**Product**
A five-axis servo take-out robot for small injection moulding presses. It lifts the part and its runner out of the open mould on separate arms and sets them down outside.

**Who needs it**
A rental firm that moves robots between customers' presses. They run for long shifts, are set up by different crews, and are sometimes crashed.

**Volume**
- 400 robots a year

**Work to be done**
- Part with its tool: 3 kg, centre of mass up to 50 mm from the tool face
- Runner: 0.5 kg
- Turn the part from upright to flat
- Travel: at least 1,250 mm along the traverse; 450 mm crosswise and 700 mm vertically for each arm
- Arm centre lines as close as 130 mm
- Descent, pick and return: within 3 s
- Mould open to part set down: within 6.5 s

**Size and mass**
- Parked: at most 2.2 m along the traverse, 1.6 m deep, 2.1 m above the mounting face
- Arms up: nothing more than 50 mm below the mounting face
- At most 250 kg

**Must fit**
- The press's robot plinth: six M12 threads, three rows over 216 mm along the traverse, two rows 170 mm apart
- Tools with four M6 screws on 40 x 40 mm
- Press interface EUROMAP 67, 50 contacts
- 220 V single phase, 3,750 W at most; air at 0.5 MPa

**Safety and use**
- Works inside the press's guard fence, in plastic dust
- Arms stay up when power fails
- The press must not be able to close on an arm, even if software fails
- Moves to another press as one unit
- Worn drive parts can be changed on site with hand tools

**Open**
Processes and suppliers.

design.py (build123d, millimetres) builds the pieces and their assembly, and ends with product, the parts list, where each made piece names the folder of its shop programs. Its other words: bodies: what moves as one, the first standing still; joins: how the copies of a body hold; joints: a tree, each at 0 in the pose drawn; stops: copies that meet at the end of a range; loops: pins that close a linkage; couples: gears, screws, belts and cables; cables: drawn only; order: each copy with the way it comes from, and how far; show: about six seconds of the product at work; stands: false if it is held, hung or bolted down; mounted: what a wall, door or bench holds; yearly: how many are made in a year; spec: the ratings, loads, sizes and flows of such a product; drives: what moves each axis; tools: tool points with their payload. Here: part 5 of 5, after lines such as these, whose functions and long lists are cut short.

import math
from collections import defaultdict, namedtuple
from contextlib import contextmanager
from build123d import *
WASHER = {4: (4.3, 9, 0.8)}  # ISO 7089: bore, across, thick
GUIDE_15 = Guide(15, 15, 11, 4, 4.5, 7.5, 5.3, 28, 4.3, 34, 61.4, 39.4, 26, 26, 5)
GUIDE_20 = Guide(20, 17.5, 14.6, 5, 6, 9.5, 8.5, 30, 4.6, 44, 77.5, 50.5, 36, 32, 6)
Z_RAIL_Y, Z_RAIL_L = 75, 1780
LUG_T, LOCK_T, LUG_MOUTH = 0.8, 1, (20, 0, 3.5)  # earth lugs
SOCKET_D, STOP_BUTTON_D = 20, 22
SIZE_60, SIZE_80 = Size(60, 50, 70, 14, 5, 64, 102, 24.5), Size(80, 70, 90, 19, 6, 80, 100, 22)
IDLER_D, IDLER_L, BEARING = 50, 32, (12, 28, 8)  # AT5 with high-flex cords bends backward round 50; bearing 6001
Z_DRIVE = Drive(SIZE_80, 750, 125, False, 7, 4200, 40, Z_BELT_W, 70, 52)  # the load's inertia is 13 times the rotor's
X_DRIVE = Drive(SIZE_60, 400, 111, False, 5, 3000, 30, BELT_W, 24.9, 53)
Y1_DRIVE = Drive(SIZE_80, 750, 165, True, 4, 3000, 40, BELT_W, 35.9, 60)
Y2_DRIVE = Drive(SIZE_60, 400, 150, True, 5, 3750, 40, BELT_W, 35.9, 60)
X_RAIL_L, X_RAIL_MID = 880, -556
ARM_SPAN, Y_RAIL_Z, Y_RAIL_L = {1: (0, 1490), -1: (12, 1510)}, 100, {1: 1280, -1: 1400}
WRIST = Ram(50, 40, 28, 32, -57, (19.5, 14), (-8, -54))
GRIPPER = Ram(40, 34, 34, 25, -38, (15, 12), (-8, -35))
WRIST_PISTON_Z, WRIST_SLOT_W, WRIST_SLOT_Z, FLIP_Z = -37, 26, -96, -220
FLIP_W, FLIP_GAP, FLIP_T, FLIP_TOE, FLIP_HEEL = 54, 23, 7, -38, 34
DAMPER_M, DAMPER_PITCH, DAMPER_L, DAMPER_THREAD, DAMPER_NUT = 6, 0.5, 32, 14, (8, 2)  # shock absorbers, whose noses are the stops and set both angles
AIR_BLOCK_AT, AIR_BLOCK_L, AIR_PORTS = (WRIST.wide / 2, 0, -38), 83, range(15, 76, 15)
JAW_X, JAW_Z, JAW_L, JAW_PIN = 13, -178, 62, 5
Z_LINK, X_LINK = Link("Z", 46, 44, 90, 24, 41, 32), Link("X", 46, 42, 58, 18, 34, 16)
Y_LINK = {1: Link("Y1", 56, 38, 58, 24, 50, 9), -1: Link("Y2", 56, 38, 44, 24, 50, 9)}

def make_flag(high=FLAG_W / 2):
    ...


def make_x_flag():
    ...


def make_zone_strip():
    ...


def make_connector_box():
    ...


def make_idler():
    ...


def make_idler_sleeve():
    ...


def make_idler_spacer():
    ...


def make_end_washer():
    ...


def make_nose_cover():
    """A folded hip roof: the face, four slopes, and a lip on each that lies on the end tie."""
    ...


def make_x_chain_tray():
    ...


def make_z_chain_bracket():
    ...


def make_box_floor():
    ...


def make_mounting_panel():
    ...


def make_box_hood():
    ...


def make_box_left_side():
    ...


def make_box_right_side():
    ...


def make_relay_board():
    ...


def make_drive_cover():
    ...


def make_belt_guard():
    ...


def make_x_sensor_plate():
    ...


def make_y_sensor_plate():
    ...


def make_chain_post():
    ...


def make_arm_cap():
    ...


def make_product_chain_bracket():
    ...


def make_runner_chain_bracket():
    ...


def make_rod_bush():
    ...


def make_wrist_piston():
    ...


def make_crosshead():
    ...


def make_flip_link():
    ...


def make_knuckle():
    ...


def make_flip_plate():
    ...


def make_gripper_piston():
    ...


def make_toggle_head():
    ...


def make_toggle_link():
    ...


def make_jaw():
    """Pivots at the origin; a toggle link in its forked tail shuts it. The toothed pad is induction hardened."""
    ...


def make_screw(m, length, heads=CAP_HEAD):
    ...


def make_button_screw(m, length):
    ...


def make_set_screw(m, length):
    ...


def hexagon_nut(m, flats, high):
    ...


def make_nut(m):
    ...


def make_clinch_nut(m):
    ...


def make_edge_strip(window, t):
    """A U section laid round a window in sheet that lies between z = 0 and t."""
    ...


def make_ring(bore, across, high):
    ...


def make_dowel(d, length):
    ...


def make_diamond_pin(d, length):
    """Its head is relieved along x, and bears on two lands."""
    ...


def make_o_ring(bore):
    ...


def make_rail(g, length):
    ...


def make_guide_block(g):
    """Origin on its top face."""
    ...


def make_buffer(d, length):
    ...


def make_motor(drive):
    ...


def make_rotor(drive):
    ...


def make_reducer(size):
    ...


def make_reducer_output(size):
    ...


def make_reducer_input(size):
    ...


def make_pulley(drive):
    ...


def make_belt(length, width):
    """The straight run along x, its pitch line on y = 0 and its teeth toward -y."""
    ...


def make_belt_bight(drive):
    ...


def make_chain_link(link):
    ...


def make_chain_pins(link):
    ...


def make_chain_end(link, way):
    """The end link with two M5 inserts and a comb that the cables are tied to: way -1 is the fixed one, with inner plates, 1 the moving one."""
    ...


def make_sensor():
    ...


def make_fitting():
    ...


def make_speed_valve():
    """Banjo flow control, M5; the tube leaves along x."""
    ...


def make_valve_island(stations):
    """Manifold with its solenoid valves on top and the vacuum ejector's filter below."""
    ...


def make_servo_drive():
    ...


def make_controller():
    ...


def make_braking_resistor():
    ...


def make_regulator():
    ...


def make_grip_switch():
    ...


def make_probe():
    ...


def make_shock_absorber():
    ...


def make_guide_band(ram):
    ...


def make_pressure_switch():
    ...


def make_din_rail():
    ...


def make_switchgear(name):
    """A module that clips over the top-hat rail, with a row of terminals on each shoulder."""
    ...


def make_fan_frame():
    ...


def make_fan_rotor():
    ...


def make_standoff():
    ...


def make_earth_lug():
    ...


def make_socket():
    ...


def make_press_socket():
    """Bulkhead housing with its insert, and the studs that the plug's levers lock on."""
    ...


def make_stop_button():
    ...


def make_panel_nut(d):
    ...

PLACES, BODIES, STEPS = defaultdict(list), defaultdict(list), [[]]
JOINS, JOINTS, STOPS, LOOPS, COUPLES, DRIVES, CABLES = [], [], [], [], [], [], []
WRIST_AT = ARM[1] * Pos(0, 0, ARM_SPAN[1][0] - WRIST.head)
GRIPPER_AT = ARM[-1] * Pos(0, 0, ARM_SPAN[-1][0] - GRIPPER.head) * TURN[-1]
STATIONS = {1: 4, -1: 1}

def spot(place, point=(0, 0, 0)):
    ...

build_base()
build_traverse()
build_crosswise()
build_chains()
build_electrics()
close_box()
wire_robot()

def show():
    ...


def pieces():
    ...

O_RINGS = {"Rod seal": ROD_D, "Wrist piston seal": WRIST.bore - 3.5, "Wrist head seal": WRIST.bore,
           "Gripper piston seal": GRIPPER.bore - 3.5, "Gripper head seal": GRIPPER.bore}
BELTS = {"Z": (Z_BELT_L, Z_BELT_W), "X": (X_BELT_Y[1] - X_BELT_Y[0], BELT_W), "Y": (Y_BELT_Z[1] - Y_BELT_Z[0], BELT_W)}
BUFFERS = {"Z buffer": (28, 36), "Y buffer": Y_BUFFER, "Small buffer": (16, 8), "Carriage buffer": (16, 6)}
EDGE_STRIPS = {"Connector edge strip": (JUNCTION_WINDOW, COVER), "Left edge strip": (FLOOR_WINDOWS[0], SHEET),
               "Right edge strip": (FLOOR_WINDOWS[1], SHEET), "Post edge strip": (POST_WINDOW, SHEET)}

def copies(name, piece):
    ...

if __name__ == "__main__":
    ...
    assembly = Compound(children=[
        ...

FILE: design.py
        *copies("Connector box", make_connector_box()),  # Connector box
        *copies("Nose cover", make_nose_cover()),  # Nose cover
        *copies("X chain tray", make_x_chain_tray()),  # X chain tray
        *copies("Z chain bracket", make_z_chain_bracket()),  # Z chain bracket
        *copies("Box floor", make_box_floor()),  # Box floor
        *copies("Box hood", make_box_hood()),  # Box hood
        *copies("Box left side", make_box_left_side()),  # Box left side
        *copies("Box right side", make_box_right_side()),  # Box right side
        *copies("Drive cover", make_drive_cover()),  # Drive cover
        *copies("Belt guard", make_belt_guard()),  # Belt guard
        *copies("Chain post", make_chain_post()),  # Chain post
        *copies("Product chain bracket", make_product_chain_bracket()),  # Product chain bracket
        *copies("Runner chain bracket", make_runner_chain_bracket()),  # Runner chain bracket
        *copies("Flag", make_flag()),  # Flag
        *copies("X flag", make_x_flag()),  # X flag
        *copies("Zone strip", make_zone_strip()),  # Zone strip
        *copies("End washer", make_end_washer()),  # End washer
        *copies("Mounting panel", make_mounting_panel()),  # Mounting panel
        *copies("Arm cap", make_arm_cap()),  # Arm cap
        *copies("X sensor plate", make_x_sensor_plate()),  # X sensor plate
        *copies("Y sensor plate", make_y_sensor_plate()),  # Y sensor plate
        *copies("Idler", make_idler()),  # Idler
        *copies("Idler sleeve", make_idler_sleeve()),  # Idler sleeve
        *copies("Idler spacer", make_idler_spacer()),  # Idler spacer
        *copies("Wrist piston", make_wrist_piston()),  # Wrist piston
        *copies("Gripper piston", make_gripper_piston()),  # Gripper piston
        *copies("Rod bush", make_rod_bush()),  # Rod bush
        *copies("Crosshead", make_crosshead()),  # Crosshead
        *copies("Knuckle", make_knuckle()),  # Knuckle
        *copies("Toggle head", make_toggle_head()),  # Toggle head
        *copies("Flip link", make_flip_link()),  # Flip link
        *copies("Flip plate", make_flip_plate()),  # Flip plate
        *copies("Toggle link", make_toggle_link()),  # Toggle link
        *copies("Jaw", make_jaw()),  # Jaw
        *copies("Relay board", make_relay_board()),  # Relay board
        *copies("Dowel 8x20", make_dowel(8, 20)),  # Dowel 8x20
        *copies("Diamond pin 8x20", make_diamond_pin(8, 20)),  # Diamond pin 8x20
        *copies("Diamond pin 8x24", make_diamond_pin(8, 24)),  # Diamond pin 8x24
        *copies("Dowel 5x16", make_dowel(5, 16)),  # Dowel 5x16
        *copies("Diamond pin 5x16", make_diamond_pin(5, 16)),  # Diamond pin 5x16
        *copies("Dowel 6x16", make_dowel(6, 16)),  # Dowel 6x16
        *copies("Screw M5x25", make_screw(5, 25)),  # Screw M5x25
        *copies("Screw M12x30", make_screw(12, 30)),  # Screw M12x30
        *copies("Screw M5x20", make_screw(5, 20)),  # Screw M5x20
        *copies("Button screw M4x10", make_button_screw(4, 10)),  # Button screw M4x10
        *copies("Screw M5x10", make_screw(5, 10)),  # Screw M5x10
        *copies("Screw M5x8", make_screw(5, 8)),  # Screw M5x8
        *copies("Screw M5x12", make_screw(5, 12)),  # Screw M5x12
        *copies("Screw M5x16", make_screw(5, 16)),  # Screw M5x16
        *copies("Button screw M5x12", make_button_screw(5, 12)),  # Button screw M5x12
        *copies("Button screw M8x60", make_button_screw(8, 60)),  # Button screw M8x60
        *copies("Screw M6x30", make_screw(6, 30)),  # Screw M6x30
        *copies("Screw M6x20", make_screw(6, 20)),  # Screw M6x20
        *copies("Screw M6x25", make_screw(6, 25)),  # Screw M6x25
        *copies("Screw M3x20", make_screw(3, 20)),  # Screw M3x20
        *copies("Dowel 8x24", make_dowel(8, 24)),  # Dowel 8x24
        *copies("Screw M8x25", make_screw(8, 25)),  # Screw M8x25
        *copies("Screw M4x16", make_screw(4, 16)),  # Screw M4x16
        *copies("Screw M4x12", make_screw(4, 12)),  # Screw M4x12
        *copies("Screw M4x20", make_screw(4, 20)),  # Screw M4x20
        *copies("Dowel 4x12", make_dowel(4, 12)),  # Dowel 4x12
        *copies("Dowel 5x32", make_dowel(5, 32)),  # Dowel 5x32
        *copies("Set screw M3x5", make_set_screw(3, 5)),  # Set screw M3x5
        *copies("Button screw M5x20", make_button_screw(5, 20)),  # Button screw M5x20
        *copies("Button screw M5x16", make_button_screw(5, 16)),  # Button screw M5x16
        *copies("Screw M4x10", make_screw(4, 10)),  # Screw M4x10
        *copies("Screw M5x30", make_screw(5, 30)),  # Screw M5x30
        *copies("Screw M5x35", make_screw(5, 35)),  # Screw M5x35
        *copies("Nut M6", make_nut(6)),  # Nut M6
        *copies("Screw M6x60", make_screw(6, 60)),  # Screw M6x60
        *copies("Button screw M4x8", make_button_screw(4, 8)),  # Button screw M4x8
        *copies("Button screw M4x6", make_button_screw(4, 6)),  # Button screw M4x6
        *copies("Button screw M4x16", make_button_screw(4, 16)),  # Button screw M4x16
        *copies("Washer M4", make_ring(*WASHER[4])),  # Washer M4
        *copies("Screw M4x45", make_screw(4, 45)),  # Screw M4x45
        *copies("Screw M6x50", make_screw(6, 50)),  # Screw M6x50
        *copies("Button screw M5x10", make_button_screw(5, 10)),  # Button screw M5x10
        *copies("Screw M5x65", make_screw(5, 65)),  # Screw M5x65
        *copies("Dowel 6x24", make_dowel(6, 24)),  # Dowel 6x24
        *copies("Dowel 6x18", make_dowel(6, 18)),  # Dowel 6x18
        *copies("Dowel 8x50", make_dowel(8, 50)),  # Dowel 8x50
        *copies("Set screw M4x12", make_set_screw(4, 12)),  # Set screw M4x12
        *copies("Screw M3x6", make_screw(3, 6)),  # Screw M3x6
        *copies("Button screw M5x8", make_button_screw(5, 8)),  # Button screw M5x8
        *copies("Clinch nut M5", make_clinch_nut(5)),  # Clinch nut M5
        *copies("Clinch nut M4", make_clinch_nut(4)),  # Clinch nut M4
        *copies("Clinch nut M3", make_clinch_nut(3)),  # Clinch nut M3
        *copies("Screw M4x8", make_screw(4, 8)),  # Screw M4x8
        *copies("Screw M4x6", make_screw(4, 6)),  # Screw M4x6
        *copies("Nut M5", make_nut(5)),  # Nut M5
        *copies("Bearing outer ring", make_ring(17.2, BEARING[1], BEARING[2])),  # Bearing outer ring
        *copies("Bearing inner ring", make_ring(BEARING[0], 17.1, BEARING[2])),  # Bearing inner ring
        *copies("Rod seal", make_o_ring(O_RINGS["Rod seal"])),  # Rod seal
        *copies("Wrist piston seal", make_o_ring(O_RINGS["Wrist piston seal"])),  # Wrist piston seal
        *copies("Wrist head seal", make_o_ring(O_RINGS["Wrist head seal"])),  # Wrist head seal
        *copies("Gripper piston seal", make_o_ring(O_RINGS["Gripper piston seal"])),  # Gripper piston seal
        *copies("Gripper head seal", make_o_ring(O_RINGS["Gripper head seal"])),  # Gripper head seal
        *copies("Z rail", make_rail(GUIDE_20, Z_RAIL_L)),  # Z rail
        *copies("Z guide block", make_guide_block(GUIDE_20)),  # Z guide block
        *copies("X rail", make_rail(GUIDE_15, X_RAIL_L)),  # X rail
        *copies("X guide block", make_guide_block(GUIDE_15)),  # X guide block
        *copies("Y1 rail", make_rail(GUIDE_15, Y_RAIL_L[1])),  # Y1 rail
        *copies("Y1 guide block", make_guide_block(GUIDE_15)),  # Y1 guide block
        *copies("Y2 rail", make_rail(GUIDE_15, Y_RAIL_L[-1])),  # Y2 rail
        *copies("Y2 guide block", make_guide_block(GUIDE_15)),  # Y2 guide block
        *copies("Motor 750 W", make_motor(Z_DRIVE)),  # Motor 750 W
        *copies("Motor 750 W rotor", make_rotor(Z_DRIVE)),  # Motor 750 W rotor
        *copies("Reducer 80 i7", make_reducer(SIZE_80)),  # Reducer 80 i7
        *copies("Reducer 80 i7 output", make_reducer_output(SIZE_80)),  # Reducer 80 i7 output
        *copies("Reducer 80 i7 input", make_reducer_input(SIZE_80)),  # Reducer 80 i7 input
        *copies("Pulley 40T bore 19", make_pulley(Y1_DRIVE)),  # Pulley 40T bore 19
        *copies("Motor 400 W", make_motor(X_DRIVE)),  # Motor 400 W
        *copies("Motor 400 W rotor", make_rotor(X_DRIVE)),  # Motor 400 W rotor
        *copies("Reducer 60 i5", make_reducer(SIZE_60)),  # Reducer 60 i5
        *copies("Reducer 60 i5 output", make_reducer_output(SIZE_60)),  # Reducer 60 i5 output
        *copies("Reducer 60 i5 input", make_reducer_input(SIZE_60)),  # Reducer 60 i5 input
        *copies("Pulley 30T bore 14", make_pulley(X_DRIVE)),  # Pulley 30T bore 14
        *copies("Motor 750 W braked", make_motor(Y1_DRIVE)),  # Motor 750 W braked
        *copies("Motor 750 W braked rotor", make_rotor(Y1_DRIVE)),  # Motor 750 W braked rotor
        *copies("Reducer 80 i4", make_reducer(SIZE_80)),  # Reducer 80 i4
        *copies("Reducer 80 i4 output", make_reducer_output(SIZE_80)),  # Reducer 80 i4 output
        *copies("Reducer 80 i4 input", make_reducer_input(SIZE_80)),  # Reducer 80 i4 input
        *copies("Motor 400 W braked", make_motor(Y2_DRIVE)),  # Motor 400 W braked
        *copies("Motor 400 W braked rotor", make_rotor(Y2_DRIVE)),  # Motor 400 W braked rotor
        *copies("Pulley 40T bore 14", make_pulley(Y2_DRIVE)),  # Pulley 40T bore 14
        *copies("Z belt", make_belt(*BELTS["Z"])),  # Z belt
        *copies("Z belt bight", make_belt_bight(Z_DRIVE)),  # Z belt bight
        *copies("X belt", make_belt(*BELTS["X"])),  # X belt
        *copies("X belt bight", make_belt_bight(X_DRIVE)),  # X belt bight
        *copies("Y belt", make_belt(*BELTS["Y"])),  # Y belt
        *copies("Y belt bight", make_belt_bight(Y2_DRIVE)),  # Y belt bight
        *copies("Z chain link", make_chain_link(Z_LINK)),  # Z chain link
        *copies("Z chain pins", make_chain_pins(Z_LINK)),  # Z chain pins
        *copies("Z chain fixed end", make_chain_end(Z_LINK, -1)),  # Z chain fixed end
        *copies("Z chain moving end", make_chain_end(Z_LINK, 1)),  # Z chain moving end
        *copies("X chain link", make_chain_link(X_LINK)),  # X chain link
        *copies("X chain pins", make_chain_pins(X_LINK)),  # X chain pins
        *copies("X chain fixed end", make_chain_end(X_LINK, -1)),  # X chain fixed end
        *copies("X chain moving end", make_chain_end(X_LINK, 1)),  # X chain moving end
        *copies("Y1 chain link", make_chain_link(Y_LINK[1])),  # Y1 chain link
        *copies("Y1 chain pins", make_chain_pins(Y_LINK[1])),  # Y1 chain pins
        *copies("Y1 chain fixed end", make_chain_end(Y_LINK[1], -1)),  # Y1 chain fixed end
        *copies("Y1 chain moving end", make_chain_end(Y_LINK[1], 1)),  # Y1 chain moving end
        *copies("Y2 chain link", make_chain_link(Y_LINK[-1])),  # Y2 chain link
        *copies("Y2 chain pins", make_chain_pins(Y_LINK[-1])),  # Y2 chain pins
        *copies("Y2 chain fixed end", make_chain_end(Y_LINK[-1], -1)),  # Y2 chain fixed end
        *copies("Y2 chain moving end", make_chain_end(Y_LINK[-1], 1)),  # Y2 chain moving end
        *copies("Z buffer", make_buffer(*BUFFERS["Z buffer"])),  # Z buffer
        *copies("Y buffer", make_buffer(*BUFFERS["Y buffer"])),  # Y buffer
        *copies("Small buffer", make_buffer(*BUFFERS["Small buffer"])),  # Small buffer
        *copies("Carriage buffer", make_buffer(*BUFFERS["Carriage buffer"])),  # Carriage buffer
        *copies("Product valve island", make_valve_island(STATIONS[1])),  # Product valve island
        *copies("Runner valve island", make_valve_island(STATIONS[-1])),  # Runner valve island
        *copies("Connector edge strip", make_edge_strip(*EDGE_STRIPS["Connector edge strip"])),  # Connector edge strip
        *copies("Left edge strip", make_edge_strip(*EDGE_STRIPS["Left edge strip"])),  # Left edge strip
        *copies("Right edge strip", make_edge_strip(*EDGE_STRIPS["Right edge strip"])),  # Right edge strip
        *copies("Post edge strip", make_edge_strip(*EDGE_STRIPS["Post edge strip"])),  # Post edge strip
        *copies("Proximity switch", make_sensor()),  # Proximity switch
        *copies("Top-sensing switch", make_sensor()),  # Top-sensing switch
        *copies("Push-in fitting", make_fitting()),  # Push-in fitting
        *copies("Flow control", make_speed_valve()),  # Flow control
        *copies("Grip switch", make_grip_switch()),  # Grip switch
        *copies("Grip sensor", make_probe()),  # Grip sensor
        *copies("Flip sensor", make_probe()),  # Flip sensor
        *copies("Shock absorber", make_shock_absorber()),  # Shock absorber
        *copies("Absorber nut", hexagon_nut(DAMPER_M, *DAMPER_NUT)),  # Absorber nut
        *copies("Wrist guide band", make_guide_band(WRIST)),  # Wrist guide band
        *copies("Gripper guide band", make_guide_band(GRIPPER)),  # Gripper guide band
        *copies("Pressure switch", make_pressure_switch()),  # Pressure switch
        *copies("Filter regulator", make_regulator()),  # Filter regulator
        *copies("Servo drive", make_servo_drive()),  # Servo drive
        *copies("Motion controller", make_controller()),  # Motion controller
        *copies("Braking resistor", make_braking_resistor()),  # Braking resistor
        *copies("Fan frame", make_fan_frame()),  # Fan frame
        *copies("Fan rotor", make_fan_rotor()),  # Fan rotor
        *copies("DIN rail", make_din_rail()),  # DIN rail
        *copies("Terminal strip", make_switchgear("Terminal strip")),  # Terminal strip
        *copies("Breaker", make_switchgear("Breaker")),  # Breaker
        *copies("Mains filter", make_switchgear("Mains filter")),  # Mains filter
        *copies("Contactor", make_switchgear("Contactor")),  # Contactor
        *copies("Power supply", make_switchgear("Power supply")),  # Power supply
        *copies("Safety relay", make_switchgear("Safety relay")),  # Safety relay
        *copies("Standoff", make_standoff()),  # Standoff
        *copies("Mains socket", make_socket()),  # Mains socket
        *copies("Pendant socket", make_socket()),  # Pendant socket
        *copies("Press socket", make_press_socket()),  # Press socket
        *copies("Earth lug", make_earth_lug()),  # Earth lug
        *copies("Lock washer", make_ring(5.3, 10, LOCK_T)),  # Lock washer
        *copies("Socket nut", make_panel_nut(SOCKET_D)),  # Socket nut
        *copies("Stop button", make_stop_button()),  # Stop button
        *copies("Stop button nut", make_panel_nut(STOP_BUTTON_D)),  # Stop button nut
    ])

product = {
    "name": "Five-axis servo take-out robot",
    "yearly": 400,
    "pieces": pieces(),
    "bodies": dict(BODIES),
    "joins": JOINS,
    "joints": JOINTS,
    "stops": STOPS,
    "loops": LOOPS,
    "couples": COUPLES,
    "drives": DRIVES,
    "tools": [{"on": "Flip plate-1", "at": spot(WRIST_AT, (0, 0, FLIP_Z - FLIP_GAP - FLIP_T)), "payload_kg": 3},
              {"on": "Gripper body-1", "at": spot(GRIPPER_AT, (0, 0, JAW_Z - JAW_L)), "payload_kg": 0.5}],

    # 220 V single phase, 17 A on 2.5 mm2: mains socket > Z chain > breaker C20 > filter > two contactors in series > terminal strip > five drives (2 x 750 W, 3 x 400 W).
    # Earth: mains socket > beam, and > Z chain > terminal strip > box floor, hood and drives; the motors have it in their power cables.
    # DC link, 310 V: joins the five drives; the chopper of drive 5 switches the one braking resistor.
    # 24 V, 6 A: filter > power supply > relay board > controller, safety relay, contactor coils, fan, both brakes (0.4 A each), valve islands and switches.
    # Z motor: power (15 A peak) and encoder cables from drive 3, through the box floor.
    # X1, Y1 motors: drives 1 and 2, through the X1 chain; X2, Y2 motors: drives 4 and 5, through the X2 chain.
    # Brakes: a delayed contact of the safety relay > relays K5 and K6 of the board > one two-core cable each beside the Y motor's cables.
    # X, flip, grip and vacuum switches go to their carriage's valve island, and by its signal cable to the controller; Z limits and pressure switches go there directly.
    # Emergency stop, two channels with cross-fault detection: safety relay > stop button > pendant's stop > safety relay; the reset key is on the pendant.
    # The press's stop and its gate (two channels each) and the resistor's thermal switch are further inputs of the safety relay.
    # On a stop its instant contacts start the drives' ramp and open the robot's two stop channels to the press; after 0.3 s the delayed ones drop both contactors and both brakes.
    # It resets only with both contactors' mirror contacts closed.
    # Press, EUROMAP 67: 12 cores to the safety relay, 15 to the board. In: mould open, closed and halfway, ejector back and forward, automatic. Out: area free, enable closing, enable ejector back and forward, robot mode.
    # Mould area free: force-guided K1 and K2 (arm-up switches) in series, or K3 (outside switch), without software; enable closing is K4, and the controller reads back all four.
    # The Y drives' downward limit inputs are fed only by mould open or by the outside switch.
    # Air, 0.5 MPa: regulator > Z chain > X chains > valve islands > Y chains > wrist, tool fittings and gripper.
    "cables": CABLES,
    "order": STEPS[0],
    "show": show(),
    "stands": False,
    "mounted": ["Foot plate-1"],
    "spec": {"grams": 210000, "volts": 220, "watts": 3750,
             "flows": [{"of": "air", "bar": 5, "bore": 2, **{end: spot(WRIST_AT * Pos(AIR_BLOCK_AT), (AIR_PORTS[0], 0, z)) for end, z in (("in", 20), ("out", -20))}}]},
}
